**Kick-off: high-clearance tracked robot chassis**

Growers of tall row crops want to carry sprayers, cameras and pickers along a row without a tractor. We will build them a tracked chassis that straddles one row and takes the customer's own tool on top. An operator walks behind and drives it by radio. It also works in poly tunnels, so no exhaust.

**Field**
- The straddled row is up to 450 mm wide and 1,000 mm high. Foliage of the next rows starts 650 mm from its centre line.
- Length at most 1.45 m for the headlands; height at most 1.35 m for the tunnel doors.
- Mean ground pressure at most 25 kPa, fully loaded.
- Rain, mud and dust.

**Work**
- 200 kg payload on a flat top of at least 900 x 700 mm.
- Slopes along the row: 15 degrees with 200 kg, 20 degrees with 100 kg. The load's centre is over the middle, at most 200 mm above the top.
- At least 0.8 m/s on the level, and two hours' level driving between charges.
- Chassis mass at most 260 kg, for the customers' trailers.

**Safety**
- A stop within reach from either lane, which works without software.
- Drive power off within 1 s of a stop command or loss of radio. The machine must then hold on its rated slopes without tipping.

**Service**
- A farm fitter with hand tools changes a track or a motor with the customer's tool still in place.

**Business**
- 50 machines a year. Factory cost aim: 9,000 dollars, with tooling paid back in the first year.
- We are a small farm-machinery builder with a general metal shop. Regular suppliers cast, forge, mould, extrude, print, machine, cut, form, coat and assemble electronics for us, and we buy drive parts from catalogues.

# The design

**What the row leaves me**

The crop takes 225 mm each side of the centre line and the next row starts at 650, so each track unit has a lane of 425 mm. Everything that joins the two units must pass above 1,000 mm and stay below 1,350.

I budget 200 kg for the chassis, but adding up the pieces gives about 233, so I calculate with 233. Fully loaded that is 433 kg, or 4,248 N. The slope pulls with 333 x 9.81 x sin 20° = 1,117 N, or 433 x 9.81 x sin 15° = 1,099 N. The tracks must give more than 1,117 N together, plus their own drag.

The ground run is 907 mm long, from the front road wheel to the sprocket. A 100 mm track would press with 4,248 / (2 x 0.907 x 0.1) = 23.4 kPa, and with 24.9 kPa under a chassis of the full 260 kg, which leaves nothing in hand. A stock 150 mm track gives 15.6 kPa.

**Getting a motor into the lane**

The obvious drive is a motor and gearbox in line with the sprocket. Side by side, a 180 mm housing, a 103 mm gearbox and a 220 mm motor need 503 mm, and I have 425. So the motor lies lengthwise on top of the housing, and a worm gearbox turns the corner.

A 1 kW servo motor gives 6.4 N m at 1,500 rpm. Through a 15:1 worm at 81% that is 78 N m. Straight on the sprocket, whose cord radius is 172 mm, it would pull 453 N a side: too little. A higher worm ratio would put the whole track torque through the gearbox, 265 N m at peak against its rating of 140. A 10B chain from 12 to 23 teeth does the last step outside the gearbox. The ratio becomes 28.75, the torque 6.4 x 28.75 x 0.79 = 145 N m, and the pull 844 N a side, 1,690 N in all. The sprocket's 18 teeth of 60 mm pitch move 1.08 m a turn; at 52 rpm that is 0.94 m/s.

The chain has a price. At the gearbox's 140 N m it pulls 140 / 0.0307 = 4,560 N, and the gearbox allows 3,700 N radially. So an oval flange bearing carries the output shaft 29 mm from the chain, on a 12 mm bracket welded to the gearbox's plate. The plate slides 28 mm in slots to tension the chain, and the bearing moves with it.

Height is tight too. The boxes end 23 mm below the gantry's side rails, so they can't go up. The gearbox therefore stands in a well 26 mm below the deck, which leaves 3 mm between motor and control box.

**The gantry**

I compare one welded machine with a bolted gantry. Bolted, each unit is built and coated alone, and the gantry lifts off for transport. It stands on four feet with four M10 screws each.

Aluminium profile with bought corner joints would be lighter, but sawn and welded 40 mm steel tube serves the cost aim better. With 200 kg on the middle cross rail, a simple span of 750 mm sees 1,962 x 750 / 4 = 368 N m; the 2 mm tube has a section modulus of 3,540 mm³, so 104 MPa. Knees relieve it further and stiffen the frame sideways. Lengthwise rails and braces, which bend less, get 1.5 mm wall. A truss 360 mm deep braces each side lengthwise. If one track sticks while the other pulls its peak 1,540 N, two posts share it over a free leg of 402 mm: 770 x 402 / 2 = 155 N m, or 44 MPa.

**Running gear that opens from outside**

At 0.94 m/s I accept rigid road wheels; springs and arms would cost money and lane width. Two 3 mm S355 plates carry stub axles and twelve cross bars, and this beam bolts between the housing's side plates. Wheels are pairs of discs, so the track's guide horns run between them. Two pairs of rollers carry the upper run. The idler sits in a fork whose square shank slides in a sleeve, and an M12 screw pushes it up to 30 mm forward.

An endless track can't come off past a closed wall. The tunnel-side plate is therefore welded to the deck and carries the wheel beam during service, while the outer plate unbolts with 20 screws. Gantry, boxes and gear motor stay put.

**Processes at fifty a year**

If moulds for the boxes cost 20,000 dollars, that is 400 a machine in the first year. I buy no moulds or special dies. Plates are laser-cut, and the boxes are folded from 1.2 mm DC01 with welded corners, so each is one blank with room for the brake's tools. Shafts and wheels are turned. The track sprocket is laser-cut from 10 mm wear plate, which needs no hardening. Only small yellow tabs and bumpers are printed. Motors, gearboxes, tracks, chain, bearings, packs and controllers come from catalogues.

**Power, cables and stopping**

One shared pack would send motor current over the crop. Each unit instead has its own 48 V, 20 Ah pack, controller and charging socket. Only the stop loops and the data bus cross, in a 28 mm conduit with a plug at each end. The motor leads hang in loops, so the gearbox can slide.

Each control box has a stop button on its rear wall. Either one cuts both motors' torque, drops both contactors and sets both brakes without software. When the radio falls silent for 0.1 s the controllers ramp down, and power is off within 0.5 s.

The brakes must hold without help from gear friction, and yet no stop may tip the machine onto the operator or away from him. Set to 2.8 N m, the two hold only 2 x 2.8 x 28.75 / 0.172 = 936 N, against the 1,117 N needed. Set to 3.5 N m, they hold 1,170 N. Friction in the gears raises that to an estimated 1,510 N, and the tracks' drag to 1,710 N in a stop.

With the front road wheels 316 mm ahead of the middle, the rear wheels would lift at 1,480 N. So they stand 436 mm ahead, and the idlers go forward with them. The worst rated load is 100 kg at 20 degrees: 3,070 N presses on the slope, and I estimate the centre of mass 723 mm up and 25 mm behind the middle. It then takes 3,070 x 461 / 723 = 1,957 N to lift the rear end and 3,070 x 446 / 723 = 1,894 N to lift the front. The price is four more links in each track, 155 mm of bare track ahead of the housing, and about 15% more pull in turning.

**Assembly and service**

Each unit grows on its wheel beam: fork and idlers, inner discs, housing, gearbox, then sprocket shaft, outer discs and track from the open side, outer plate, chain and guard. The boxes arrive wired. The motor goes in through the battery door, with its tail in a sealed hood, and comes out the same way once battery and hood are out. The gantry is lowered on last.

**Check against the brief**

- Row 450 x 1,000: met. The narrowest place is 534 mm, between the drive shafts' ends; the lowest is about 1,085 mm, at the row's edges, under the conduit along the rear knees.
- Next rows at 650: met, 583 mm over the guard screws.
- Length: met, 1,393 mm, and 1,423 with the idler fully forward, of 1,450. Height: met, 1,201 mm of 1,350.
- Ground pressure: met, 15.6 kPa of 25.
- Flat top: met, 1,000 x 830 mm over an open frame of rails against 900 x 700, apart from two cable ties 1.3 mm proud on the rear rail. Fixing points for the customer's tool aren't in the model yet and must be drawn. Payload: met at rest, 104 MPa in the cross rail against the 235 at which S235 yields; jolts on the rigid wheels and fatigue of the welds have still to be worked out.
- Slopes: pull met before drag, 1,690 N against 1,117, which leaves 573 N for drag; drag on soil, and turning there with the full load, to be tested.
- Speed: met, 0.94 m/s against 0.8.
- Two hours: to be tested. The packs allow 960 W on average, which covers a drag of roughly 600 N.
- Mass: met at an estimated 233 kg of 260, over my own budget; to be weighed.
- Stop from either lane and power off within 1 s: met by design, 0.5 s.
- Holding and not tipping: not shown yet. Without gear friction the brakes hold 1,170 N against 1,117, but with a chassis of the full 260 kg the slope would pull with 360 x 9.81 x sin 20° = 1,208 N. Stops of up to 1,710 N against the 1,894 that lift an end rest on my estimates of friction, drag and centre of mass. So the chassis must be weighed and its centre found, the brakes set to suit, and both sums done again. To be tested before release, facing up and down both rated slopes.
- Rain, mud and dust: to be tested. Boxes have foam seals and glands; the chain needs oiling by hand.
- Track and motor change with the tool in place: access met, though the track takes 20 screws besides guard and chain. The track change is not yet met safely. Whether the inner plate alone carries its unit with 200 kg aboard is to be tested. The fitter's hands are under that load, so no machine may be released without stands that carry that side of the gantry before the outer plate is unbolted. Where they bear has still to be worked out: the conduit lies under the rear cross rail, and the track must come off outward between them. The model doesn't have these stands yet.
- No exhaust: met. Cost: not costed, so parts and metalwork must be priced against the 9,000 dollars before release; stock tube, cut sheet, catalogue drives and the absence of moulds serve it.

The hardest-worked bearings are the two beside the chain: at peak I estimate about 6 kN on the gearbox's outer one and 6.4 kN on the drive shaft's, against a static rating of 7.8 kN. The controller's current limit protects them, and I want them tested first.

design.py (build123d, millimetres) builds the pieces and their assembly, and ends with product, the parts list, where each made piece names the folder of its shop programs. Its other words: bodies: what moves as one, the first standing still; joins: how the copies of a body hold; joints: a tree, each at 0 in the pose drawn; stops: copies that meet at the end of a range; loops: pins that close a linkage; couples: gears, screws, belts and cables; rolls: how it runs on the floor; cables: drawn only; order: each copy with the way it comes from, and how far; show: about six seconds of the product at work; along: threaded on before the wire is fixed; bends: pressed aside as the other moves; carries: the load of its use; yearly: how many are made in a year; spec: the ratings, loads, sizes and flows of such a product; drives: what moves each axis; tools: tool points with their payload. Part 1 of 4:

FILE: design.py
"""High-clearance tracked chassis: two rubber-track units under a bolted square-tube gantry.

x runs across (+x is the right unit), y along (the idlers lead, at -y), z up from the ground.
Places in a unit are (y, z), and x counts outward from the middle of its track.
"""
import math

from build123d import *


# Gantry
TUBE, TUBE_WALL, TUBE_R = 40, 2, 3
TRUSS_WALL = 1.5  # rails and braces; posts and cross rails, which bend, have the full wall
GANTRY_W, GANTRY_L, TOP_Z = 830, 1000, 1200
DECK_Z = 430
SIDE_RAIL_Z = 860
KNEE_REACH = 185  # along post and cross rail, to the knee's far edge
FOOT, FOOT_T, FOOT_R, FOOT_BOLTS, FOOT_DRAIN = 110, 8, 10, 76, 25
GUSSET_L, GUSSET_H, GUSSET_T, GUSSET_TIP = 30, 38, 5, 5
UNIT_X, POST_Y = (GANTRY_W - TUBE) / 2, (GANTRY_L - TUBE) / 2
POST_L = TOP_Z - TUBE - DECK_Z - FOOT_T
CROSS_RAIL_L, SIDE_RAIL_L = GANTRY_W - 2 * TUBE, GANTRY_L - 2 * TUBE
BAY_L, BAY_H = POST_Y - TUBE, TOP_Z - SIDE_RAIL_Z - 1.5 * TUBE
DIAGONAL_L, DIAGONAL_ANGLE = math.hypot(BAY_L, BAY_H), math.degrees(math.atan2(BAY_H, BAY_L))
KNEE_L = KNEE_REACH * math.sqrt(2) - TUBE

# Threads: pitch, clearance hole, hexagon across flats, head height, nut height, key
PITCH = {3: 0.5, 4: 0.7, 5: 0.8, 6: 1, 8: 1.25, 10: 1.5, 12: 1.75, 16: 2}
CLEAR = {3: 3.4, 4: 4.5, 5: 5.5, 6: 6.6, 8: 9, 10: 11, 12: 13.5}
FLATS = {4: 7, 6: 10, 10: 16, 12: 18, 16: 24}
HEX_HEAD = {10: 6.4, 12: 7.5}
LOCK_NUT = {4: (3.2, 5), 6: (5.2, 7), 12: (10.8, 14.4), 16: (14.8, 19.6)}
BUTTON = {3: (5.7, 1.65, 2), 5: (9.5, 2.75, 3), 8: (14, 4.4, 5), 10: (17.5, 5.5, 6)}
WELD_NUT = {8: (14, 6.5), 10: (17, 8)}
WELD_STUD_L, WELD_STUD_RIM = {4: 12, 6: 10}, 0.75
CLINCH_HOLE, STANDOFF_HOLE, STANDOFF_H = 6.4, 4.2, 10
KEY_W, KEY_H, KEY_SEAT, KEY_TOP = 8, 7, 4, 15.8  # DIN 6885 on a 25 mm shaft

# Rubber track
TRACK_W, TRACK_PITCH, TRACK_LINKS = 150, 60, 51
BELT_T, CORD, LUG_H, LUG_TAPER = 12, 6, 14, 14
LUG = [(13, -7), (30, -7), (38, -15), (74, -11), (74, 9), (48, 7), (40, 15), (13, 15)]  # (across, along) at the root
WINDOW_W, WINDOW_L, CHANNEL = 22, 32, 2
HORN_X, HORN_W, HORN_L, HORN_H = 28, 22, 30, 22
TRACK_T = BELT_T + LUG_H

# Wheels
WHEEL_D, IDLER_D, ROLLER_D, DISC_W = 150, 160, 90, 25
WHEEL_HOLES, WHEEL_HOLE, WHEEL_HOLE_R, IDLER_HOLE, IDLER_HOLE_R = 8, 21, 48, 25, 52
DISH, DISH_HUB_D, DISH_RIM, RIM_CHAMFER = 3, 60, 9, 2
BACK_DISH, BACK_DISH_HUB_D = 14, 64
BEARING_BORE, BEARING_D, BEARING_W, BEARING_RING = 20, 47, 20.6, 28.6  # 3204-2RS
BEARING_X, DISC_FACE, HUB_D, HUB_BACK, LIP_D = 47, 23, 62, 6, 41
BEARING_SEAT = BEARING_D - 0.025  # N7, since the outer ring turns under its load
CLIP_GROOVE, CLIP_GROOVE_W, CLIP_T = 49.5, 1.85, 1.75  # DIN 472
WHEELS = [(y, TRACK_T + WHEEL_D / 2) for y in (-436, -100, 237)]  # the front one is so far forward that no stop lifts the rear
IDLER = (-624, 246)
ROLLERS = [(-290, 304), (135, 314)]  # they carry the upper run in three spans of up to 425
AXLE_D, SEAT_D, SEAT_L, AXLE_TAP, AXLE_BORE_L = 25, 19.99, 20.2, 16, 60
AXLE_CAP, SHAFT_CAP = (26, 4), (34, 5)

# Track sprocket and drive shaft
TEETH, SPROCKET_T, TOOTH_H, TOOTH_ROOT, TOOTH_TIP = 18, 10, 15, 24, 10
SPROCKET_R = TEETH * TRACK_PITCH / (2 * math.pi) - CORD
SPROCKET = (471, SPROCKET_R + TRACK_T)
SPOKES, SPOKE_W, SPROCKET_RIM, SPROCKET_HUB_R = 6, 14, 14, 55
SHAFT_D, SHAFT_FIT = 25, 0.02
SPIGOT_D, FLANGE_D, FLANGE_T, FLANGE_BOLT_R, HUB_FROM, HUB_TO, HUB_SCREW_Z = 50, 98, 10, 39, -14, 42, 30
HUB_KEY_L, CHAIN_KEY_L, SQUARE_KEY_L = 50, 32, 40
COLLAR_D, SHOULDER_L, SHOULDER_R, SHAFT_SPACER_BORE, CENTRE_HOLE = 32, 30, 1.5, 25.2, 6
UCF_SIDE, UCF_BOLTS, UCF_FLANGE, UCF_HUB, UCF_BACK, UCF_MIDDLE, UCF_TOP = 95, 70, 14, 27, 1.7, 16, 35.8  # UCF205
UCF_GRUB_Z, UCF_GRUBS = UCF_TOP - 5, (120, 240)
OVAL_W, OVAL_EAR, OVAL_BOLTS, OVAL_HOLE = 68, 31, 99, 16  # UCFL205, with the same insert and heights

# Housing
HOUSING_W, PLATE_T, DECK_T = 180, 4, 3
HOUSING_END, NOSE = 575, 14
INSIDE_W = HOUSING_W - 2 * PLATE_T
NOSE_Z, SKIRT_Z, TAB_Z, SKIRT_FROM = 280, 178, 115, -440
BOLT_PAIR = 80
BAR_PAIRS = [(-325, 200), (-237, 145), (105, 145), (235, 200), (235, 285), (-45, 290)]
BARS = [(y + s * BOLT_PAIR / 2, z) for y, z in BAR_PAIRS for s in (-1, 1)]
TAB_HALF, LOBE_HALF, SHAFT_HOLE = 70, 56, 42
CHEEK_FROM, CHEEK_H = 150, 6  # the side plates stand above the deck beside motor and gearbox
BAR_D, BAR_COLLAR, BAR_TAP, BAR_FIT, BAR_CHAMFER = 16, 19, 20, 0.2, 1  # cross bars of the wheel beam
BAR_L, BAR_BORE_L = INSIDE_W, 80  # the tap drill goes on, to lighten the bar
DECK_PLAY = 0.5  # deck and ribs stop short of the outer side plate, which is bolted to the bars
SADDLE, SADDLE_MOUTH, SADDLED = (44, 26), 30, (BARS[0], BARS[9])  # the side plates hang on these two bars
DECK_WINDOW, DECK_BRIDGE = (124, 220), 30  # under the battery box
BEAM_T, BEAM_MARGIN, WELD_PLAY = 3, 20, 0.4
BEAM_CHORD, BAR_LOBE_R, ROLLER_LOBE_R = 22, 13, 17  # the guide horns pass over these until a span sags by 28
BEAM_RELIEF = 8  # the track sprocket's teeth pass behind the beam when it is drawn out
RIB_H, POST_RIBS = 25, TUBE - TUBE_WALL  # under the posts' walls and at both ends of the gearbox's well

# Track tensioner
FORK_T, FORK_H, FORK_BEND, FORK_IN, FORK_REACH = 8, 44, 10, 73, 85
FORK_BACK, FORK_FLARE = (-35, 40), (50, 73)  # the back's lower and upper edge; where the legs widen to it
SHANK, SHANK_WALL, SHANK_L = 30, 3, 150
SLEEVE, SLEEVE_L, SPANNER_ROOM = 35, 90, 9
TAKE_UP, LET_OUT = 30, 24  # a new track is set taut 7 forward of here at assembly, which leaves 23 for 1.4% of stretch and wear
BLOCK_H, BLOCK_L = 40, 20
SCREW_L, SCREW_HEX, SCREW_FLATS, SCREW_TAIL, SCREW_Z = 80, 12, 19, 27, IDLER[1] - 20
SPACER_D, SPACER_BORE, END_SPACER_L, IDLER_STUD = 27, 20.25, FORK_IN - BEARING_X - BEARING_W, 26
SHANK_Y, SHANK_Z = IDLER[0] + FORK_REACH + FORK_T, IDLER[1] + FORK_BACK[1] - SLEEVE / 2
BEAM_FRONT = SHANK_Y + LET_OUT
SLEEVE_Y, BLOCK_Y, BLOCK_TOP = BEAM_FRONT + 6, BEAM_FRONT + SCREW_HEX + 4, SHANK_Z - SLEEVE / 2
IDLER_SEAT = FORK_IN + FORK_T - 1

# Chain 10B-1
CHAIN_PITCH, CHAIN_LINKS, SMALL_TEETH, LARGE_TEETH = 15.875, 58, 12, 23
CHAIN_ROLLER, CHAIN_INNER, CHAIN_LINK_W, CHAIN_PIN, CHAIN_W, CHAIN_H, CHAIN_WAIST = 10.16, 9.65, 13.28, 5.08, 19.6, 14.73, 11.8
CHAIN_TOOTH_W, CHAIN_SCREW_Z, CHAIN_HUB_L, CHAIN_HUB_D = 9.1, 15, {SMALL_TEETH: 30, LARGE_TEETH: 41}, {SMALL_TEETH: 42, LARGE_TEETH: 56}
CHAIN_SEAT = HOUSING_W / 2 + UCF_TOP  # the large sprocket lies against the outer flange unit's inner ring
CHAIN_X, CHAIN_HUB_END = CHAIN_SEAT + CHAIN_TOOTH_W / 2, CHAIN_SEAT + CHAIN_HUB_L[LARGE_TEETH]
SMALL_R, LARGE_R = (CHAIN_PITCH / 2 / math.sin(math.pi / n) for n in (SMALL_TEETH, LARGE_TEETH))
CHAIN_C = CHAIN_PITCH * (CHAIN_LINKS - (SMALL_TEETH + LARGE_TEETH) / 2) / 2
for _ in range(5):
    CHAIN_LEAN = math.asin((SMALL_R - LARGE_R) / CHAIN_C)
    CHAIN_RUN = (CHAIN_LINKS - (SMALL_TEETH + LARGE_TEETH) / 2 - (SMALL_TEETH - LARGE_TEETH) * CHAIN_LEAN / math.pi) / 2
    CHAIN_C = CHAIN_RUN * CHAIN_PITCH / math.cos(CHAIN_LEAN)

# Worm gearbox, size 63, and its motor
WORM_RATIO, WORM_CENTRES, WORM_D, WORM_COLLAR = 15, 63, 30, 50
CASE_L, CASE_W, CASE_BELOW, CASE_ABOVE, CASE_HUB, CASE_FLANGE = 144, 103, 72, 102, 112, 95
CASE_FEET, CASE_X, CASE_SPIGOT, CASE_BOLT_R, HOLLOW_D = (85, 100), 0, 80, 47.5, 45
MOTOR_SIDE, MOTOR_L, MOTOR_FLANGE, MOTOR_SPIGOT, MOTOR_BOLT_R, MOTOR_SHAFT, MOTOR_SHAFT_L = 110, 220, 12, 95, 65, 19, 40
MOTOR_SEAMS, MOTOR_PANEL, ROTOR_AT, ROTOR_L = (24, 140, 188), (44, 84), 80, 100  # front shield, stator, brake, encoder cover
OUTLET, OUTLET_AT, LEADS_X = (14, 56, 30), MOTOR_L - 18, -62
MOUNT_T, MOUNT_L, MOUNT_X, MOUNT_BOLTS_Y, SUNK_D = 8, 140, 61, 90, 18
MOUNT_BACK, MOUNT_FORWARD = 8, 20  # from where a new chain is taut: back, the centres close by 3.2; forward, they part by 8.7, for 1.9% of wear
MOUNT_SLIDE = MOUNT_BACK + MOUNT_FORWARD
WELL_DEEP, WELL_X, WELL_Y = 26, -74, (246, POST_Y - FOOT / 2)  # the gearbox stands on two bearers in a well of the deck
BEARER_W, BEARER_L, BEARER_T, TENON_L, TENON_PLAY = 36, 112, 10, 40, 0.2
SPROCKET_SPACER_L, BRACKET_T, BRACKET_HOLE, OVAL_PLAY = 5, 12, 40, 2  # the output shaft's outboard bearing
OVAL_X = CHAIN_SEAT - SPROCKET_SPACER_L - UCF_TOP
MOUNT_Z = DECK_Z - WELL_DEEP
OUTPUT_Z = MOUNT_Z + MOUNT_T + CASE_BELOW
OUTPUT = (SPROCKET[0] - math.sqrt(CHAIN_C ** 2 - (OUTPUT_Z - SPROCKET[1]) ** 2), OUTPUT_Z)
SLIDE_Y = OUTPUT[0] + (MOUNT_BACK - MOUNT_FORWARD) / 2  # the middle of the gearbox's travel
MOTOR_Y, MOTOR_Z = OUTPUT[0] - CASE_FLANGE, OUTPUT_Z + WORM_CENTRES
CHAIN_ANGLE = math.degrees(math.atan2(SPROCKET[1] - OUTPUT[1], SPROCKET[0] - OUTPUT[0]))
OUTPUT_ANGLE = CHAIN_ANGLE + 90 - math.degrees(CHAIN_LEAN)  # where the keys point
SHAFT_ANGLE = OUTPUT_ANGLE - (math.ceil(CHAIN_RUN) - CHAIN_RUN) * 360 / LARGE_TEETH
SHAFT_FROM, SHAFT_TO, SHAFT_SPACER_L = -128, 166, HOUSING_W / 2 + UCF_BACK - HUB_TO
CHAIN_KEY_X, SQUARE_KEY_X, HUB_KEY_X, OUTPUT_KEY_X = 142.5, (CHAIN_SEAT + CHAIN_HUB_END) / 2, 16, CASE_X + 10
OUTPUT_FROM, COLLAR_FROM, COLLAR_TO, OUTPUT_TO = CASE_X - CASE_HUB / 2 + 1, CASE_X + CASE_HUB / 2, OVAL_X - 1, 162

# Thin sheet
SHEET, BEND_R, SEAM = 1.2, 1.2, 0.2

# Chain guard
GUARD_R, GUARD_IN, GUARD_OUT, GUARD_POST_D, GUARD_PILOT = 72, HOUSING_W / 2 + SHEET, 180, 16, 10
GUARD_TOP = (341, 498)  # the centre of its upper end; the lower one is on the drive shaft
GUARD_C, GUARD_ANGLE = math.dist(GUARD_TOP, SPROCKET), math.degrees(math.atan2(SPROCKET[1] - GUARD_TOP[1], SPROCKET[0] - GUARD_TOP[0]))
GUARD_MIDDLE, *GUARD_POSTS = [tuple(a + (b - a) * k for a, b in zip(GUARD_TOP, SPROCKET)) for k in (1 / 2, 1 / 3, 2 / 3)]
GUARD_POST_L, GUARD_PILOT_L = GUARD_OUT - SHEET - HOUSING_W / 2, 3
OIL_HOLE = (315, 490)  # a screw closes it; the chain passes behind it
BRACKET_X = OVAL_X - SHEET - BRACKET_T

# Boxes; their heights count from the deck
BOX_W, BOX_H, BOX_FRONT, BOX_STEP, BOX_REAR, OVERHANG = 180, 387, -420, 80, 400, 175
DOOR_SEAM, DOOR_GAP = 352, 1
SEAL_GAP, SEAL_W, SEAL_T, SEAL_IN, SILL_H, JAMB_W = 3, 9.5, 4, 2, 34, 12
LIP_UP, LIP_DOWN = 12, 9  # the lip seal behind the door's seam
BOX_FOOT_X, BOX_FOOT_W, BOX_FOOT_OUT, BOX_FOOT_H, ANGLE_T = 71, 24, 18, 22, 3
HINGE, HINGE_T, KNUCKLE, HINGE_PIN, HINGE_SCREWS, HINGE_PITCH = 60, 2, 8, 4, (34, 36), 290
DOOR_SWING = 120
TAB_L, TAB_LEG, TAB_H, TAB_T, TAB_UP, TAB_LIP = 34, 24, 18, 3, 7, 15
CORNER_GUARD, CORNER_GUARD_UP = (24, 6, 20), 12
MAGNET_D, MAGNET_Z, MAGNETS, MAGNET_PITCH = 20, 23, 4, 120
PANEL_FLANGE, PANEL_SCREWS = 22, [(77, OVERHANG + 30), (77, BOX_H - 30)]  # the control box's panel is screwed on from behind
HOOK_L, HOOK_DEEP, HOOK_NOSE, HOOK_ROOT, HOOKS_Z = 22, 12, 11, 16, (230, 332)  # and hooks in at its front edge
PANEL_Y, METER_Z, START_Z, CHARGE_Z, METER_WINDOW, OPENING_D = 333, 345, 282, 210, (52, 26), 22
BOX_MID, BOX_HALF, BEND = (BOX_FRONT + BOX_STEP) / 2, BOX_W / 2, BEND_R + SHEET
SILL_X = BOX_HALF - SHEET - SEAL_GAP
CONTROL_MID = ((BOX_STEP + BOX_REAR - SHEET) / 2, (OVERHANG + BOX_H) / 2)
CONTROL_ROOM = (BOX_REAR - SHEET - BOX_STEP, BOX_H - OVERHANG - 2 * SHEET)
HINGES_Y = [BOX_MID + s * HINGE_PITCH / 2 for s in (-1, 1)]
BOX_SCREWS = [(s * BOX_FOOT_X, y) for y in (BOX_FRONT - BOX_FOOT_OUT, BOX_STEP + BOX_FOOT_OUT) for s in (-1, 1)]
DOOR_RAIL, DOOR_RAIL_L, DOOR_RAIL_Z, STILE, STILE_L, DOOR_WALL, NUT_ROOM = 20, 460, DOOR_SEAM - 20, 15, 280, 1.2, 10  # the frame on the door's back

# The motor's tail passes through the battery box's rear wall into a hood; with the hood off, the motor comes out through the door
HOOD, HOOD_X, HOOD_T, HOOD_FLANGE, HOOD_GAP, HOOD_SEAL_T = (128, 118, 80), -6, 1.5, 16, 2, 3
HOOD_AT, HOOD_Y, HOOD_SCREWS = (HOOD_X, OVERHANG - HOOD[1] / 2), BOX_STEP - SHEET - HOOD_GAP, (90, HOOD[1] + 20)

# Lugs of the outer side plate, under the deck: the outer screws of gantry and boxes go into them
PLATE_LUG_W, PLATE_LUG_T, PLATE_LUG_FROM = 25, 8, 25
STAGGER = (BOX_FRONT - BOX_FOOT_OUT + POST_Y - FOOT_BOLTS / 2) / 2
PLATE_LUG_HOLES = {10: (FOOT_BOLTS / 2, -STAGGER), 8: (BOX_FOOT_X, STAGGER)}

# Gas spring 6/15 behind the door's front edge: it holds the door open, and past its dead centre it draws it shut. Places are (x, height)
STAY_L, STAY_STROKE, STAY_ROD, STAY_TUBE, STAY_BODY = 245, 90, 6, 15, 120
STAY_BALL, STAY_RISE, STAY_HEAD, STAY_END, STAY_THREAD = 8, 9, 13, 16, 10
STAY_BRACKET, STIFFENER = (24, 44, 25), (20, 25, 160)
STAY_Y = BOX_FRONT + SHEET + STAY_BRACKET[2]
DOOR_PIN, STAY_ARM, STAY_X = Vector(BOX_HALF + KNUCKLE / 2, DOOR_SEAM), Vector(-20, -55), 70
STAY_TOP, STAY_OPEN = DOOR_PIN + STAY_ARM, DOOR_PIN + STAY_ARM.rotate(Axis.Z, DOOR_SWING)
STAY_FOOT = Vector(STAY_X, STAY_OPEN.Y - math.sqrt(STAY_L ** 2 - (STAY_OPEN.X - STAY_X) ** 2))
STAY_SHUT = (STAY_TOP - STAY_FOOT).length
STIFFENER_Z = DOOR_RAIL_Z - (DOOR_RAIL + STIFFENER[2]) / 2

# Electrics
BATTERY, BATTERY_Y, PAD_T = (140, 340, 170), -200, 3
STRAP_W, STRAP_T, STRAP_FOOT, STRAP_PLAY = 32, 2, 26, 3
BATTERY_TOP = SHEET + PAD_T + BATTERY[2]
STRAP_TOP = BATTERY_TOP + PAD_T
STRAP_STUDS = [(0, BATTERY_Y + s * (BATTERY[1] / 2 + STRAP_PLAY + STRAP_FOOT - 12)) for s in (-1, 1)]
FUSE, FUSE_HOLES = (30, 90, 26), 76
TRAY, TRAY_T, TRAY_X, TRAY_AT = (250, 172), 2, SHEET - BOX_HALF, (220, CONTROL_MID[1])  # on the control box's tunnel side; places on it are (y, height) from its middle
SMALL_FUSE, SMALL_FUSE_HOLES, CHARGE_FUSE_AT, CONTROL_FUSE_AT = (16, 50, 20), (0, 38), (-32, -48), (-10, -48)
CONTROLLER, CONTROLLER_AT, CONTROLLER_HOLES, CONTROLLER_SOCKETS = (90, 140, 48), (-52, 38), (74, 126), (25, 44)
CONTACTOR_AT, CONTACTOR_HOLES = (-84, -36), (0, 62)
RESISTOR, RESISTOR_AT, RESISTOR_HOLES = (16, 56, 15), (-84, -72), (0, 44)
CONVERTER, CONVERTER_AT, CONVERTER_HOLES = (52, 76, 26), (46, -52), (0, 64)
RECEIVER, RECEIVER_AT = (44, 26, 14), (98, -8)
BOARD, BOARD_T, BOARD_AT, BOARD_HOLES = (100, 70), 1.6, (72, 45), (90, 60)
BOARD_PLUGS = {"coil": (-30, 26), "stop": (-9, 26), "brake": (11, 26), "supply": (29, 26), "start": (-23, -27), "harness": (-6, -27), "link": (15, -27), "radio": (31, -27)}
METER, METER_STUDS, STUD_RELIEF = (56, 32, 16), 70, 6
GLANDS, GLAND_D = [(-50, 280), (-66, 243), (-50, 205)], 20  # encoder, phases, brake
BATTERY_GLANDS = [(55, 255), (15, TRAY_AT[1] + CONTROLLER_AT[1])]  # plus and minus, in the wall between the boxes
SOCKET, SOCKET_D = (-52, 335), 40
STOP_AT, ISOLATOR_AT, AERIAL_AT, SWITCH_D, AERIAL_D = (45, 345), (40, 270), (45, 208), 22, 6.35  # in the rear walls; only the left one has the aerial
CONDUIT_D, TIE_Z = 28, 940

UP, DOWN = (Align.CENTER, Align.CENTER, Align.MIN), (Align.CENTER, Align.CENTER, Align.MAX)


def rounded(*points):
    """A face through corners (x, y) or (x, y, radius)."""
    with BuildSketch(mode=Mode.PRIVATE) as face:
        with BuildLine():
            Polyline(*[p[:2] for p in points], close=True)
        make_face()
        for x, y, radius in (p for p in points if len(p) == 3):
            fillet(face.vertices().sort_by_distance((x, y, 0))[0], radius)
    flat = face.sketch.face()
    return flat if flat.normal_at().Z > 0 else -flat


def strip(points, thickness=SHEET, radius=BEND_R):
    """The section of a sheet with square bends, along its middle line."""
    points = [Vector(p) for p in points]
    ways = [(b - a).normalized() for a, b in zip(points, points[1:])]
    none, sides = Vector(0, 0), []
    for side in (1, -1):
        corners = []
        for p, a, b in zip(points, [none] + ways, ways + [none]):
            q, turn = p + Vector(0, 0, side * thickness / 2).cross(a + b), side * a.cross(b).Z
            corners.append((q.X, q.Y, radius + thickness * (turn < 0)) if abs(turn) > 0.5 else (q.X, q.Y))
        sides.append(corners)
    return rounded(*sides[0], *sides[1][::-1])


def grid(centre, spacing):
    return sorted({(centre[0] + a * spacing[0] / 2, centre[1] + b * spacing[1] / 2) for a in (-1, 1) for b in (-1, 1)})


def turned(*points):
    """The solid of a half section (radius, z) turned about z."""
    with BuildPart(mode=Mode.PRIVATE) as part:
        with BuildSketch(Plane.XZ):
            add(rounded(*points))
        revolve(axis=Axis.Z)
    return part.part


def oval(play=0, slide=0):
    """The outline of an oval flange unit with its bolts on the y axis, grown by play and swept along x."""
    waist, ear, lean = OVAL_W / 2 + play, OVAL_EAR / 2 + play, math.asin((OVAL_W - OVAL_EAR) / OVAL_BOLTS)
    top, flat = OVAL_BOLTS / 2 + ear, slide / 2 + ear * math.tan(math.pi / 4 - lean / 2)
    end = [(flat, top, ear), (-flat, top, ear)] if slide else [(0, OVAL_BOLTS / 2 + ear / math.sin(lean), ear)]
    half = [(slide / 2 + waist / math.cos(lean), 0, waist), *end]
    return rounded(*half, *[(-x, -y, r) for x, y, r in half])


def tapped(d, depth, drilled=0):
    """The room of a blind thread that goes down from z = 0, with its lead-in and its tap-drill hole."""
    core, bottom = (d - PITCH[d]) / 2, drilled or depth + 4 * PITCH[d]
    return turned((0, 0), (d / 2 + 0.5, 0), (d / 2, -0.5), (d / 2, -depth), (core, -depth), (core, -bottom), (0, -bottom - core * math.tan(math.radians(20))))


def hexagon(flats, height):
    """A hexagon with chamfered corners, standing on z = 0."""
    r, corner = flats / 2, flats / math.sqrt(3) + 0.01
    with BuildPart(mode=Mode.PRIVATE) as part:
        with BuildSketch():
            RegularPolygon(r, 6, major_radius=False)
        extrude(amount=height)
        edge = min(0.062 * flats, height / 3)
        add(turned((0, 0), (r - 0.01, 0), (corner, edge), (corner, height - edge), (r - 0.01, height), (0, height)), mode=Mode.INTERSECT)
    return part.part


# ---------------------------------------------------------------- gantry

def corner_r(wall):
    return TUBE_R * wall / TUBE_WALL


def square_tube(length, side=TUBE, wall=TUBE_WALL):
    with BuildPart(mode=Mode.PRIVATE) as tube:
        with BuildSketch(Plane.YZ):
            RectangleRounded(side, side, corner_r(wall))
            RectangleRounded(side - 2 * wall, side - 2 * wall, corner_r(wall) - wall, mode=Mode.SUBTRACT)
        extrude(amount=length / 2, both=True)
    return tube.part


def make_long_rail():
    return square_tube(GANTRY_L, wall=TRUSS_WALL)


def make_cross_rail():
    return square_tube(CROSS_RAIL_L)


def make_post():
    return square_tube(POST_L)


def make_side_rail():
    return square_tube(SIDE_RAIL_L, wall=TRUSS_WALL)


def make_upright():
    return square_tube(BAY_H, wall=TRUSS_WALL)


def make_diagonal():
    with BuildPart() as diagonal:
        add(square_tube(DIAGONAL_L + TUBE, wall=TRUSS_WALL))
        Box(BAY_L, BAY_H, 2 * TUBE, rotation=(0, 0, -DIAGONAL_ANGLE), mode=Mode.INTERSECT)  # each end fills a corner of the bay
    return diagonal.part


def make_knee():
    with BuildPart() as knee:
        add(square_tube(KNEE_L + 2 * TUBE, wall=TRUSS_WALL))
        with BuildSketch():
            add(rounded((-KNEE_L / 2 - TUBE, -TUBE), (KNEE_L / 2 + TUBE, -TUBE), (KNEE_L / 2 - TUBE, TUBE), (TUBE - KNEE_L / 2, TUBE)))
        extrude(amount=TUBE, both=True, mode=Mode.INTERSECT)
    return knee.part


def make_foot():
    with BuildPart() as foot:
        with BuildSketch():
            RectangleRounded(FOOT, FOOT, FOOT_R)
            with GridLocations(FOOT_BOLTS, FOOT_BOLTS, 2, 2):
                Circle(CLEAR[10] / 2, mode=Mode.SUBTRACT)
            Circle(FOOT_DRAIN / 2, mode=Mode.SUBTRACT)  # vents the post
        extrude(amount=FOOT_T)
    return foot.part


def make_gusset():
    with BuildPart() as gusset:
        with BuildSketch():
            add(rounded((0, 0), (GUSSET_L, 0), (GUSSET_L, GUSSET_TIP), (GUSSET_TIP, GUSSET_H), (0, GUSSET_H)))
        extrude(amount=GUSSET_T)
    return gusset.part


# ---------------------------------------------------------------- housing and wheel beam

def make_side_plate():
    """The housing's wall in the tunnel, welded to the deck."""
    y, z = SPROCKET
    tabs = [p for mid, _ in BAR_PAIRS[1:3] for p in ((mid - TAB_HALF, SKIRT_Z, 8), (mid - TAB_HALF, TAB_Z, 12), (mid + TAB_HALF, TAB_Z, 25), (mid + TAB_HALF + 10, SKIRT_Z, 12))]
    lobe = [(y - LOBE_HALF, SKIRT_Z, 8), (y - LOBE_HALF, z - LOBE_HALF, 20), (y + LOBE_HALF, z - LOBE_HALF, 20), (y + LOBE_HALF, SKIRT_Z, 30), (HOUSING_END, NOSE_Z, 30)]
    cheek = [(WELL_Y[1] + CHEEK_H, DECK_Z), (WELL_Y[1], DECK_Z + CHEEK_H, 3), (CHEEK_FROM, DECK_Z + CHEEK_H, 3), (CHEEK_FROM - CHEEK_H, DECK_Z)]
    with BuildPart() as plate:
        with BuildSketch():
            add(rounded((NOSE - HOUSING_END, DECK_Z), (-HOUSING_END, DECK_Z - NOSE, 10), (-HOUSING_END, NOSE_Z, 22), (SKIRT_FROM, NOSE_Z, 6), (SKIRT_FROM, SKIRT_Z, 35),
                        *tabs, *lobe, (HOUSING_END, DECK_Z - NOSE, 10), (HOUSING_END - NOSE, DECK_Z), *cheek))
            with Locations(SPROCKET):
                Circle(SHAFT_HOLE / 2, mode=Mode.SUBTRACT)
            with Locations(*BARS, *grid(SPROCKET, (UCF_BOLTS, UCF_BOLTS))):
                Circle(CLEAR[10] / 2, mode=Mode.SUBTRACT)
            with Locations((SLIDE_Y, MOUNT_Z - BEARER_T / 2)):
                Rectangle(TENON_L + TENON_PLAY, BEARER_T + TENON_PLAY, mode=Mode.SUBTRACT)  # sets the bearer's height over the drive shaft; welded shut and ground
        extrude(amount=PLATE_T)
    return plate.part


def make_outer_side_plate():
    """It unbolts and draws off outward, with its lugs, bearer and flange unit; track and wheels then come off that side."""
    with BuildPart() as plate:
        add(make_side_plate())
        with BuildSketch():  # behind the chain guard
            with Locations(*GUARD_POSTS):
                Circle((GUARD_PILOT + WELD_PLAY) / 2)
            with Locations((SLIDE_Y, OUTPUT_Z)):
                add(oval(OVAL_PLAY, MOUNT_SLIDE))
        extrude(amount=PLATE_T, mode=Mode.SUBTRACT)
    return plate.part


def make_plate_lug():
    """Tacked to the outer side plate while it is screwed to the deck. With both threads, it suits all five places."""
    with BuildPart() as lug:
        with Locations((PLATE_LUG_FROM, 0)):
            Box(INSIDE_W / 2 - PLATE_LUG_FROM, PLATE_LUG_W, PLATE_LUG_T, align=(Align.MIN, Align.CENTER, Align.CENTER))
        for d, at in PLATE_LUG_HOLES.items():
            with Locations(at):
                Hole(d / 2)
    return lug.part


FOOT_HOLES = [p for s in (-1, 1) for p in grid((0, s * POST_Y), (FOOT_BOLTS, FOOT_BOLTS))]
PLATE_LUGS_Y = [y + STAGGER for x, y in FOOT_HOLES if x > 0] + [BOX_STEP + BOX_FOOT_OUT - STAGGER]
MOUNT_HOLES = grid((0, SLIDE_Y), (2 * MOUNT_X, MOUNT_BOLTS_Y))
BEARER_HOLES = grid((MOUNT_X, 0), (0, MOUNT_BOLTS_Y))
OVAL_HOLES = grid((0, 0), (0, OVAL_BOLTS))


def make_deck():
    with BuildPart() as deck:
        with BuildSketch():
            with Locations((-DECK_PLAY / 2, 0)):
                Rectangle(INSIDE_W - DECK_PLAY, 2 * (HOUSING_END - NOSE))
            with Locations(*FOOT_HOLES):
                Circle(CLEAR[10] / 2, mode=Mode.SUBTRACT)
            with Locations(*BOX_SCREWS):
                Circle(CLEAR[8] / 2, mode=Mode.SUBTRACT)
            with Locations(*grid((0, BOX_MID), (0, DECK_WINDOW[1] + DECK_BRIDGE))):
                RectangleRounded(*DECK_WINDOW, 20, mode=Mode.SUBTRACT)
            add(rounded((WELL_X, WELL_Y[0], 3), (HOUSING_W, WELL_Y[0]), (HOUSING_W, WELL_Y[1]), (WELL_X, WELL_Y[1], 3)), mode=Mode.SUBTRACT)
        extrude(amount=DECK_T)
    return deck.part


def make_deck_rib():
    with BuildPart() as rib:
        with BuildSketch():
            Rectangle(INSIDE_W - DECK_PLAY, RIB_H, align=(Align.CENTER, Align.MIN))
        extrude(amount=DECK_T)
    return rib.part


def make_bearer():
    """Its tenon is welded into a side plate; the gearbox plate slides on two of them."""
    wall = INSIDE_W / 2
    with BuildPart() as bearer:
        with BuildSketch():
            add(rounded((wall, -BEARER_L / 2), (wall, BEARER_L / 2), (wall - BEARER_W, BEARER_L / 2, 6), (wall - BEARER_W, -BEARER_L / 2, 6)))
            with Locations((wall, 0)):
                Rectangle(2 * PLATE_T, TENON_L)
        extrude(amount=BEARER_T)
        with Locations(*BEARER_HOLES):
            Hole(8 / 2)
    return bearer.part


def make_saddle():
    """Welded inside a side plate. Its mouth finds the end of a cross bar, and when it rests there all the bolt holes are in line."""
    (wide, high), r, play = SADDLE, BAR_D / 2 + BAR_FIT, BAR_FIT
    with BuildPart() as saddle:
        with BuildSketch():
            with Locations((0, -r)):
                RectangleRounded(wide, high, 2, align=(Align.CENTER, Align.MIN))
            with Locations((0, -play)):
                Circle(r, mode=Mode.SUBTRACT)
            add(rounded((-r, -play), (-SADDLE_MOUTH / 2, -r), (SADDLE_MOUTH / 2, -r), (r, -play)), mode=Mode.SUBTRACT)
        extrude(amount=PLATE_T)
    return saddle.part


def make_beam_plate():
    """Two of these, one each side of the sleeve, make the wheel beam with the bars and axles that are welded through them."""
    low, belly = WHEELS[0][1] - 25, BAR_PAIRS[1][1] - BEAM_MARGIN
    rear, top = BARS[7][0] + BEAM_MARGIN, SHANK_Z + SLEEVE / 2
    lobes = [p for y, _ in WHEELS for p in ((y - 70, belly, 20), (y - 25, low, 20), (y + 25, low, 20), (y + 70, belly, 20))][1:-1]
    throat = BEAM_FRONT + SPANNER_ROOM  # the nose stops the fork; under it a spanner still fits the tension screw
    nose = [(BEAM_FRONT, top, 3), (BEAM_FRONT, BLOCK_TOP, 2), (throat, BLOCK_TOP - 4, 3), (throat, SKIRT_Z, 20)]
    with BuildPart() as plate:
        with BuildSketch():
            add(rounded(*nose, *lobes, (rear - BEAM_RELIEF, SKIRT_Z, 20), (rear, top, 2)))
            for places, r in ((BARS[8:], BAR_LOBE_R), (ROLLERS, ROLLER_LOBE_R)):  # only these rise above the sleeve
                for y, z in places:
                    high = z + r * math.sqrt(2) - top
                    add(rounded((y - high, top), (y + high, top), (y, top + high, r)))
            add(rounded((-262, 205, 20), (-215, 170, 20), (-172, 170, 20), (-97, 142, 20), (-37, 170, 20), (165, 170, 15), (165, 226, 10), (268, 226, 12),
                        (268, top - BEAM_CHORD, 12), (-262, top - BEAM_CHORD, 15)), mode=Mode.SUBTRACT)
            with Locations(*BARS):
                Circle((BAR_D + BAR_FIT) / 2, mode=Mode.SUBTRACT)
            with Locations(*WHEELS, *ROLLERS):
                Circle((AXLE_D + WELD_PLAY) / 2, mode=Mode.SUBTRACT)
        extrude(amount=BEAM_T)
    return plate.part


def make_cross_bar():
    """Its collar lies between the beam plates, which sets the ends of all bars in one plane."""
    with BuildPart() as bar:
        Cylinder(BAR_D / 2, BAR_L)
        chamfer(bar.edges().filter_by(GeomType.CIRCLE), BAR_CHAMFER)
        Cylinder(BAR_COLLAR / 2, SLEEVE)
        with Locations(Pos(Z=BAR_L / 2), Pos(Z=-BAR_L / 2) * Rot(X=180)):
            add(tapped(10, BAR_TAP, BAR_BORE_L), mode=Mode.SUBTRACT)
    return bar.part


def make_stub_axle():
    end = BEARING_X + SEAT_L
    with BuildPart() as axle:
        Cylinder(SEAT_D / 2, 2 * end)
        chamfer(axle.edges().filter_by(GeomType.CIRCLE), 0.8)
        Cylinder(AXLE_D / 2, 2 * BEARING_X)
        with Locations(Pos(Z=end), Pos(Z=-end) * Rot(X=180)):
            add(tapped(8, AXLE_TAP, AXLE_BORE_L), mode=Mode.SUBTRACT)
    return axle.part


def cap(d, thickness, screw):
    """A thick washer that clamps a ring on the end of its shaft."""
    with BuildPart(mode=Mode.PRIVATE) as part:
        with BuildSketch():
            Circle(d / 2)
            Circle((screw + 0.5) / 2, mode=Mode.SUBTRACT)
        extrude(amount=thickness)
    return part.part


def make_axle_cap():
    return cap(*AXLE_CAP, 8)


def make_shaft_cap():
    return cap(*SHAFT_CAP, 10)


def make_sleeve():
    return square_tube(SLEEVE_L, SLEEVE)


def make_nut_block():
    with BuildPart() as block:
        Box(SLEEVE, BLOCK_H, BLOCK_L, align=UP)
        with Locations((0, BLOCK_TOP - BLOCK_H / 2 - SCREW_Z)):
            Hole(12 / 2)
    return block.part


def make_fork():
    x, y, eye = FORK_IN + FORK_T / 2, FORK_REACH + FORK_T / 2, FORK_H / 2
    (low, high), (narrow, wide) = FORK_BACK, FORK_FLARE
    with BuildPart() as fork:
        with BuildSketch():
            add(strip([(-x, -eye), (-x, y), (x, y), (x, -eye)], FORK_T, FORK_BEND))
        extrude(amount=high, both=True)
        with BuildSketch(Plane.YZ):
            Circle(eye)
            add(rounded((0, -eye), (narrow, -eye, 20), (wide, low), (2 * y, low), (2 * y, high), (wide, high), (narrow, eye, 20), (0, eye)))
            Circle((BEARING_BORE + 0.4) / 2, mode=Mode.SUBTRACT)
        extrude(amount=2 * x, both=True, mode=Mode.INTERSECT)
        with Locations(Pos(0, y, SCREW_Z - IDLER[1]) * Rot(X=90)):
            Cylinder(13 / 2, FORK_T, mode=Mode.SUBTRACT)
    return fork.part


def make_shank():
    return square_tube(SHANK_L, SHANK, SHANK_WALL)


def make_tension_screw():
    """Its hexagon pushes on the fork's back, where a spanner reaches it from under the skirt; the nut on its tail locks it there."""
    tip = SCREW_HEX + SCREW_L
    with BuildPart() as screw:
        add(turned((0, -SCREW_TAIL), (4.8, -SCREW_TAIL), (6, 1.2 - SCREW_TAIL), (6, tip - 1.2), (4.8, tip), (0, tip)))
        with BuildSketch():
            RegularPolygon(SCREW_FLATS / 2, 6, major_radius=False)
        extrude(amount=SCREW_HEX)
    return screw.part


def make_idler_axle():
    end, r = IDLER_SEAT + IDLER_STUD, SEAT_D / 2
    with BuildPart() as axle:
        add(turned((0, 0), (r, 0), (r, IDLER_SEAT - 0.8), (r - 0.8, IDLER_SEAT), (8, IDLER_SEAT), (8, end - 1.5), (6.5, end), (0, end)))
        mirror(about=Plane.XY)
    return axle.part


def spacer(length, d=SPACER_D, bore=SPACER_BORE):
    with BuildPart(mode=Mode.PRIVATE) as part:
        Cylinder(d / 2, length, align=UP)
        Cylinder(bore / 2, length, align=UP, mode=Mode.SUBTRACT)
        chamfer(part.edges().filter_by(GeomType.CIRCLE), 0.3)
    return part.part


def make_middle_spacer():
    return spacer(2 * BEARING_X)


def make_end_spacer():
    return spacer(END_SPACER_L)


def make_shaft_spacer():
    return spacer(SHAFT_SPACER_L, COLLAR_D, SHAFT_SPACER_BORE)


def make_sprocket_spacer():
    return spacer(SPROCKET_SPACER_L, COLLAR_D, SHAFT_SPACER_BORE)


# ---------------------------------------------------------------- wheels and track

def disc(diameter, hole=0, hole_r=0):
    """A wheel disc; its bearing stands on z = 0, between the circlip and the lip."""
    r, c, back, seat = diameter / 2, RIM_CHAMFER, DISC_FACE - DISC_W, BEARING_SEAT / 2
    with BuildPart(mode=Mode.PRIVATE) as part:
        add(turned((seat + 0.5, -HUB_BACK), (HUB_D / 2, -HUB_BACK), (HUB_D / 2, back), (r - c, back), (r, back + c), (r, DISC_FACE - c), (r - c, DISC_FACE),
                   (LIP_D / 2, DISC_FACE), (LIP_D / 2, BEARING_W), (seat, BEARING_W), (seat, 0), (CLIP_GROOVE / 2, 0), (CLIP_GROOVE / 2, -CLIP_GROOVE_W),
                   (seat, -CLIP_GROOVE_W), (seat, 0.5 - HUB_BACK)))
        if hole:
            with BuildSketch(Plane.XY.offset(DISC_FACE)):
                Circle(r - DISH_RIM)
                Circle(DISH_HUB_D / 2, mode=Mode.SUBTRACT)
            extrude(amount=-DISH, mode=Mode.SUBTRACT)
            with BuildSketch(Plane.XY.offset(back)):
                Circle(r - DISH_RIM)
                Circle(BACK_DISH_HUB_D / 2, mode=Mode.SUBTRACT)
            extrude(amount=BACK_DISH, mode=Mode.SUBTRACT)
            with PolarLocations(hole_r, WHEEL_HOLES):
                Hole(hole / 2)
    return part.part


def make_road_wheel():
    return disc(WHEEL_D, WHEEL_HOLE, WHEEL_HOLE_R)


def make_idler():
    return disc(IDLER_D, IDLER_HOLE, IDLER_HOLE_R)


def make_carrier_roller():
    return disc(ROLLER_D)


def make_bearing_inner():
    return turned((BEARING_BORE / 2, 0), (BEARING_RING / 2, 0), (BEARING_RING / 2, BEARING_W), (BEARING_BORE / 2, BEARING_W))


def make_bearing_outer():
    bore, seal, r, w = BEARING_RING / 2 + 0.05, LIP_D / 2 - 0.5, BEARING_D / 2, BEARING_W
    return turned((bore, 0.6), (seal, 0.6), (seal, 0), (r - 0.6, 0), (r, 0.6), (r, w - 0.6), (r - 0.6, w), (seal, w), (seal, w - 0.6), (bore, w - 0.6))


def make_circlip():
    r = CLIP_GROOVE / 2
    with BuildPart() as ring:
        with BuildSketch():
            Circle(r)
            with Locations((0, -0.9)):
                Circle(r - 3.5, mode=Mode.SUBTRACT)
            with Locations((0, -r)):
                Rectangle(18, 12.8)
            Circle(r, mode=Mode.INTERSECT)
            Rectangle(7.3, 2 * r, align=(Align.CENTER, Align.MAX), mode=Mode.SUBTRACT)
            with Locations((-6.2, -20.4), (6.2, -20.4)):
                Circle(1.25, mode=Mode.SUBTRACT)
        extrude(amount=CLIP_T)
    return ring.part


def track_path(bow_r):
    """The arcs (centre, radius, from, to in radians) of the track's inner face; straight runs join them. The slack bows out below the idler."""
    idler, wheel = Vector(IDLER), Vector(WHEELS[0])
    upper = [(Vector(SPROCKET), SPROCKET_R), *[(Vector(at), ROLLER_D / 2) for at in ROLLERS[::-1]], (idler, IDLER_D / 2)]
    angle = lambda v: math.atan2(v.Y, v.X) % math.tau
    leave = lambda p, r, q, s: angle(q - p) - math.acos((r - s) / (q - p).length)
    a, b, d = bow_r - IDLER_D / 2, bow_r - WHEEL_D / 2, (wheel - idler).length
    turn = angle(wheel - idler) + math.acos((a * a + d * d - b * b) / (2 * a * d))
    bow = idler + Vector(math.cos(turn), math.sin(turn)) * a
    angles = [-math.pi / 2, *[leave(*here, *there) for here, there in zip(upper, upper[1:])], angle(idler - bow), angle(wheel - bow), 1.5 * math.pi]
    return [(*circle, start, end) for circle, start, end in zip([*upper, (bow, bow_r), (wheel, WHEEL_D / 2)], angles, angles[1:])]


def on_arc(centre, radius, angle):
    return centre + Vector(math.cos(angle), math.sin(angle)) * radius


def track_runs(path):
    """Each arc of the cord line with its length, and the length of the straight after it."""
    return [((c, r, a, b), (r + CORD) * (b - a), (on_arc(c, r, b) - on_arc(*after[:3])).length) for (c, r, a, b), after in zip(path, path[1:] + path[:1])]


BOW_R = 300
for _ in range(30):  # the bow takes up what a whole number of links leaves over
    BOW_R += 5 * (sum(arc + straight for _, arc, straight in track_runs(track_path(BOW_R))) - TRACK_LINKS * TRACK_PITCH)


def track_station(s):
    """The plane on the track's inner face, s along the cord line from under the sprocket: x across, z outward."""
    s %= TRACK_LINKS * TRACK_PITCH
    for (centre, r, a, b), arc, straight in track_runs(track_path(BOW_R)):
        if s <= arc + straight + 1e-3:
            angle = min(a + s / (r + CORD), b)
            out = Vector(math.cos(angle), math.sin(angle))
            return Plane(centre + out * r + Vector(-out.Y, out.X) * max(s - arc, 0), (0, 0, 1), out)
        s -= arc + straight

def track_face(offset):
    path = track_path(BOW_R)
    with BuildSketch(mode=Mode.PRIVATE) as face:
        with BuildLine():
            for (c, r, a, b), (c2, r2, a2, _) in zip(path, path[1:] + path[:1]):
                end, start = on_arc(c, r + offset, b), on_arc(c2, r2 + offset, a2)
                ThreePointArc(on_arc(c, r + offset, a), on_arc(c, r + offset, (a + b) / 2), end)
                if (end - start).length > 0.01:
                    Line(end, start)
        make_face()
    return face.sketch


def make_track():
    root = 3  # lugs and horns start inside the belt
    with BuildPart(mode=Mode.PRIVATE) as link:
        with BuildSketch(Plane.XY.offset(BELT_T - root)):
            add(rounded(*LUG))
        extrude(amount=LUG_H + root, taper=LUG_TAPER)
        with BuildSketch(Plane.XY.offset(root)):
            with Locations((HORN_X, 0)):
                Rectangle(HORN_W, HORN_L)
        with BuildSketch(Plane.XY.offset(-HORN_H)):
            with Locations((HORN_X, 0)):
                Rectangle(HORN_W / 2, HORN_L / 3)
        loft()
        mirror(about=Plane.YZ)
    first = math.radians(SHAFT_ANGLE + 90) * (SPROCKET_R + CORD)
    with BuildPart() as track:
        with BuildSketch():
            add(track_face(BELT_T))
            add(track_face(0), mode=Mode.SUBTRACT)
        extrude(amount=TRACK_W / 2, both=True)
        with BuildSketch():  # the channel between the two rows of lugs
            add(track_face(TRACK_T))
            add(track_face(BELT_T - CHANNEL), mode=Mode.SUBTRACT)
        extrude(amount=WINDOW_W / 2 + 1, both=True, mode=Mode.SUBTRACT)
        with Locations(*[track_station(first + k * TRACK_PITCH).location for k in range(TRACK_LINKS)]):
            Box(WINDOW_W, WINDOW_L, 3 * BELT_T, mode=Mode.SUBTRACT)
        with Locations(*[track_station(first + (k + 0.5) * TRACK_PITCH).location for k in range(TRACK_LINKS)]):
            add(link.part)
    return track.part


def make_track_sprocket():
    foot, tip = SPROCKET_R - 5, SPROCKET_R + TOOTH_H
    with BuildSketch() as windows:
        Circle(SPROCKET_R - SPROCKET_RIM)
        Circle(SPROCKET_HUB_R, mode=Mode.SUBTRACT)
        with PolarLocations(0, SPOKES):
            Rectangle(SPROCKET_R, SPOKE_W, align=(Align.MIN, Align.CENTER), mode=Mode.SUBTRACT)
        fillet(windows.vertices(), 12)
    with BuildPart() as sprocket:
        with BuildSketch():
            Circle(SPROCKET_R)
            with PolarLocations(0, TEETH):
                add(rounded((foot, -TOOTH_ROOT / 2 - 2), (tip, -TOOTH_TIP / 2, 4), (tip, TOOTH_TIP / 2, 4), (foot, TOOTH_ROOT / 2 + 2)))
            Circle(SPIGOT_D / 2 + 0.15, mode=Mode.SUBTRACT)
            with PolarLocations(FLANGE_BOLT_R, 4, 45):
                Circle(10.5 / 2, mode=Mode.SUBTRACT)
            add(windows.sketch, mode=Mode.SUBTRACT)
        extrude(amount=SPROCKET_T)
    return sprocket.part


def make_sprocket_hub():
    r, bore, face = SPIGOT_D / 2, SHAFT_D / 2, SPROCKET_T / 2
    with BuildPart() as hub:
        add(turned((bore + SHOULDER_R, HUB_FROM), (r - 1, HUB_FROM), (r, HUB_FROM + 1), (r, face), (FLANGE_D / 2, face), (FLANGE_D / 2, face + FLANGE_T), (r, face + FLANGE_T),
                   (r, HUB_TO - 1), (r - 1, HUB_TO), (bore + 0.5, HUB_TO), (bore, HUB_TO - 0.5), (bore, HUB_FROM + SHOULDER_R)))
        Box(KEY_TOP, KEY_W, 4 * HUB_TO, align=(Align.MIN, Align.CENTER, Align.CENTER), mode=Mode.SUBTRACT)
        with PolarLocations(FLANGE_BOLT_R, 4, 45):
            Hole(10 / 2)
        with Locations((0, 0, HUB_SCREW_Z)):
            Cylinder(8 / 2, SPIGOT_D, rotation=(0, 90, 0), align=UP, mode=Mode.SUBTRACT)  # set screw on the key
    return hub.part


def keyway(z, length):
    with BuildPart(mode=Mode.PRIVATE) as room:
        with BuildSketch(Plane.YZ.offset(SHAFT_D / 2 - KEY_SEAT)):
            with Locations((0, z)):
                SlotOverall(length, KEY_W, rotation=90)
        extrude(amount=KEY_H)
    return room.part


def make_drive_shaft():
    """The screw in its outer end draws hub, spacer, the outer bearing's ring and the chain sprocket against its collar."""
    r, collar, back = (SHAFT_D - SHAFT_FIT) / 2, COLLAR_D / 2, HUB_FROM - SHOULDER_L
    with BuildPart() as shaft:
        add(turned((0, SHAFT_FROM), (r - 1, SHAFT_FROM), (r, SHAFT_FROM + 1), (r, back, SHOULDER_R), (collar, back), (collar, HUB_FROM), (r, HUB_FROM, SHOULDER_R),
                   (r, SHAFT_TO - 1), (r - 1, SHAFT_TO), (0, SHAFT_TO)))
        add([keyway(HUB_KEY_X, HUB_KEY_L), keyway(SQUARE_KEY_X, SQUARE_KEY_L + KEY_W)], mode=Mode.SUBTRACT)
        with Locations((0, 0, SHAFT_TO)):
            add(tapped(10, BAR_TAP), mode=Mode.SUBTRACT)
    return shaft.part


def make_flange_housing():
    with BuildPart() as housing:
        with BuildSketch():
            RectangleRounded(UCF_SIDE, UCF_SIDE, (UCF_SIDE - UCF_BOLTS) / 2)
        extrude(amount=UCF_FLANGE)
        fillet(housing.edges().group_by(Axis.Z)[-1], 1.5)
        with Locations((0, 0, UCF_FLANGE)):
            Cone(33.5, 31, UCF_HUB - UCF_FLANGE, align=UP)
        with Locations((0, 0, UCF_HUB - 5.5)):
            Cylinder(3, 42, rotation=(0, 90, 0), align=UP)  # grease nipple
        Hole(52 / 2)
        Cylinder(38, UCF_FLANGE, mode=Mode.SUBTRACT)
        with GridLocations(UCF_BOLTS, UCF_BOLTS, 2, 2):
            Hole(12 / 2)
    return housing.part


def make_oval_housing():
    with BuildPart() as housing:
        with BuildSketch():
            add(oval())
        extrude(amount=UCF_FLANGE)
        fillet(housing.edges().group_by(Axis.Z)[-1], 1.5)
        with Locations((0, 0, UCF_FLANGE)):
            Cone(32, 31, UCF_HUB - UCF_FLANGE, align=UP)
        with Locations((0, 0, UCF_HUB - 5.5)):
            Cylinder(3, 42, rotation=(0, 90, 0), align=UP)  # grease nipple
        Hole(52 / 2)
        Cylinder(29, UCF_FLANGE, mode=Mode.SUBTRACT)
        with Locations(*OVAL_HOLES):
            Hole(OVAL_HOLE / 2)
    return housing.part


def make_flange_outer_ring():
    return turned((16.9, UCF_MIDDLE - 7.5), (26, UCF_MIDDLE - 8.5), (26, UCF_MIDDLE + 8.5), (16.9, UCF_MIDDLE + 7.5))


def make_flange_inner_ring():
    with BuildPart() as ring:
        add(turned((SHAFT_D / 2, UCF_BACK), (16.85, UCF_BACK), (16.85, UCF_TOP), (SHAFT_D / 2, UCF_TOP)))
        with Locations(*[Rot(Z=a) * Pos(Z=UCF_GRUB_Z) * Rot(Y=90) for a in UCF_GRUBS]):
            Cylinder(6 / 2, SHAFT_D, align=UP, mode=Mode.SUBTRACT)  # its two grub screws lock it to the shaft
    return ring.part


# ---------------------------------------------------------------- motor, gearbox and chain

def make_gearbox_plate():
    with BuildPart() as plate:
        with BuildSketch():
            RectangleRounded(2 * BRACKET_X, MOUNT_L, 4)
            with GridLocations(2 * MOUNT_X, MOUNT_BOLTS_Y, 2, 2):
                SlotCenterToCenter(MOUNT_SLIDE, CLEAR[8], rotation=90, mode=Mode.SUBTRACT)  # sets the chain's slack
            RectangleRounded(CASE_W - 8, CASE_FEET[1] - 32, 10, mode=Mode.SUBTRACT)
        extrude(amount=MOUNT_T)
        with Locations(*[Pos(p) * Rot(X=180) for p in grid((0, 0), CASE_FEET)]):
            CounterSinkHole(CLEAR[8] / 2, SUNK_D / 2, counter_sink_angle=90)
    return plate.part


def make_bearing_bracket():
    """Welded to the gearbox plate's outer edge, it stands on the outer bearer. The flange unit on it takes the chain's pull; its bolts are tightened last, on the shaft's line."""
    with BuildPart() as bracket:
        with BuildSketch():
            add(oval())
            Rectangle(OVAL_W, OUTPUT_Z - MOUNT_Z, align=(Align.CENTER, Align.MAX))
            Circle(BRACKET_HOLE / 2, mode=Mode.SUBTRACT)
        extrude(amount=BRACKET_T)
        with Locations(*OVAL_HOLES):
            Hole(12 / 2)
    return bracket.part


def make_gearbox_case():
    middle, high, half = (CASE_ABOVE - CASE_BELOW) / 2, CASE_ABOVE + CASE_BELOW, CASE_W / 2
    worm = Plane((0, -CASE_FLANGE, WORM_CENTRES), (1, 0, 0), (0, 1, 0))
    with BuildPart() as case:
        with BuildSketch(Plane.YZ):
            with Locations((0, middle)):
                RectangleRounded(CASE_L, high, 4)
        extrude(amount=half)
        with BuildSketch(Plane.YZ.offset(half)):  # the side is sunk between frame, ring, corner bosses and ribs
            with Locations((0, middle)):
                RectangleRounded(CASE_L - 12, high - 12, 4)
                with GridLocations(CASE_L - 20, high - 20, 2, 2):
                    Circle(9, mode=Mode.SUBTRACT)
            with Locations(*grid((0, 10 - CASE_BELOW), (CASE_FEET[1], 0))):
                Circle(9, mode=Mode.SUBTRACT)
            Circle(CASE_BOLT_R - 1.5, mode=Mode.SUBTRACT)
            with PolarLocations(CASE_BOLT_R, 8):
                Circle(7.5, mode=Mode.SUBTRACT)
            with Locations(*[(0, z) for z in (WORM_CENTRES + 5, WORM_CENTRES + 13)]):
                Rectangle(CASE_L, 2.5, mode=Mode.SUBTRACT)
        extrude(amount=-7, mode=Mode.SUBTRACT)
        with BuildSketch(Plane.YZ.offset(half)):
            Circle(CASE_SPIGOT / 2)
        extrude(amount=2)
        with BuildSketch(Plane.YZ.offset(half + 2)):  # lip seal and side holes
            Circle(CASE_SPIGOT / 2 - 6)
            with PolarLocations(CASE_BOLT_R, 8):
                Circle(3.4)
            with Locations((0, middle)):
                with GridLocations(CASE_L - 20, high - 20, 2, 2):
                    Circle(4.25)
        extrude(amount=-6, mode=Mode.SUBTRACT)
        with Locations(*[(x, s * CASE_L / 2, -CASE_BELOW / 2) for x in (5, 15, 25, 35) for s in (-1, 1)]):
            Box(6, 12, CASE_BELOW - 16, mode=Mode.SUBTRACT)  # cooling fins
        mirror(about=Plane.YZ)
        with BuildSketch(worm):
            RectangleRounded(MOTOR_SIDE, MOTOR_SIDE, 8)
            with PolarLocations(MOTOR_BOLT_R, 4, 45):
                Circle(8 / 2, mode=Mode.SUBTRACT)
        extrude(amount=MOTOR_FLANGE)
        with Locations(worm.location):
            Cylinder(30, CASE_FLANGE, align=UP)
            Cylinder(MOTOR_SPIGOT / 2, 4, align=UP, mode=Mode.SUBTRACT)
            Cylinder(WORM_D / 2 + 0.05, CASE_FLANGE + 50, align=UP, mode=Mode.SUBTRACT)
            with Locations((0, 0, WORM_COLLAR)):
                Cylinder(WORM_D / 2 + 3.05, 6.1, mode=Mode.SUBTRACT)
            with Locations((0, 0, CASE_FLANGE + CASE_L / 2)):
                Cylinder(26, 1.5, align=DOWN, mode=Mode.SUBTRACT)  # the worm's end cap
        with Locations(*[Pos(s * (half - 7), -CASE_L / 2, -CASE_BELOW / 2) * Rot(X=90) for s in (-1, 1)]):
            add(hexagon(12, 7))  # oil plugs
        with Locations(Rot(Y=90)):
            Cylinder(WORM_CENTRES - WORM_D / 2 + 1, 27, mode=Mode.SUBTRACT)
            Cylinder(HOLLOW_D / 2 + 0.05, CASE_HUB, mode=Mode.SUBTRACT)
        with Locations(*[(x, y, -CASE_BELOW) for x, y in grid((0, 0), CASE_FEET)]):
            Cylinder(8 / 2, 15, align=UP, mode=Mode.SUBTRACT)
    return case.part


def make_gearbox_worm():
    with BuildPart() as worm:
        add(turned((MOTOR_SHAFT / 2, 4), (WORM_D / 2, 4), (WORM_D / 2, CASE_FLANGE + 49.9), (0, CASE_FLANGE + 49.9), (0, MOTOR_SHAFT_L + 3), (MOTOR_SHAFT / 2, MOTOR_SHAFT_L + 3)))
        with Locations((0, 0, WORM_COLLAR)):
            Cylinder(WORM_D / 2 + 3, 6)
        Box(12.3, 6, MOTOR_SHAFT_L + 3, align=(Align.MIN, Align.CENTER, Align.MIN), mode=Mode.SUBTRACT)
    return worm.part


def make_gearbox_wheel():
    with BuildPart() as wheel:
        Cylinder(HOLLOW_D / 2, CASE_HUB)
        Cylinder(WORM_CENTRES - WORM_D / 2 - 0.5, 26.8)
        Hole(SHAFT_D / 2)
        chamfer(wheel.edges().filter_by(GeomType.CIRCLE).group_by(SortBy.RADIUS)[0], SHOULDER_R)
        Box(KEY_TOP, KEY_W, CASE_HUB, align=(Align.MIN, Align.CENTER, Align.CENTER), mode=Mode.SUBTRACT)
    return wheel.part
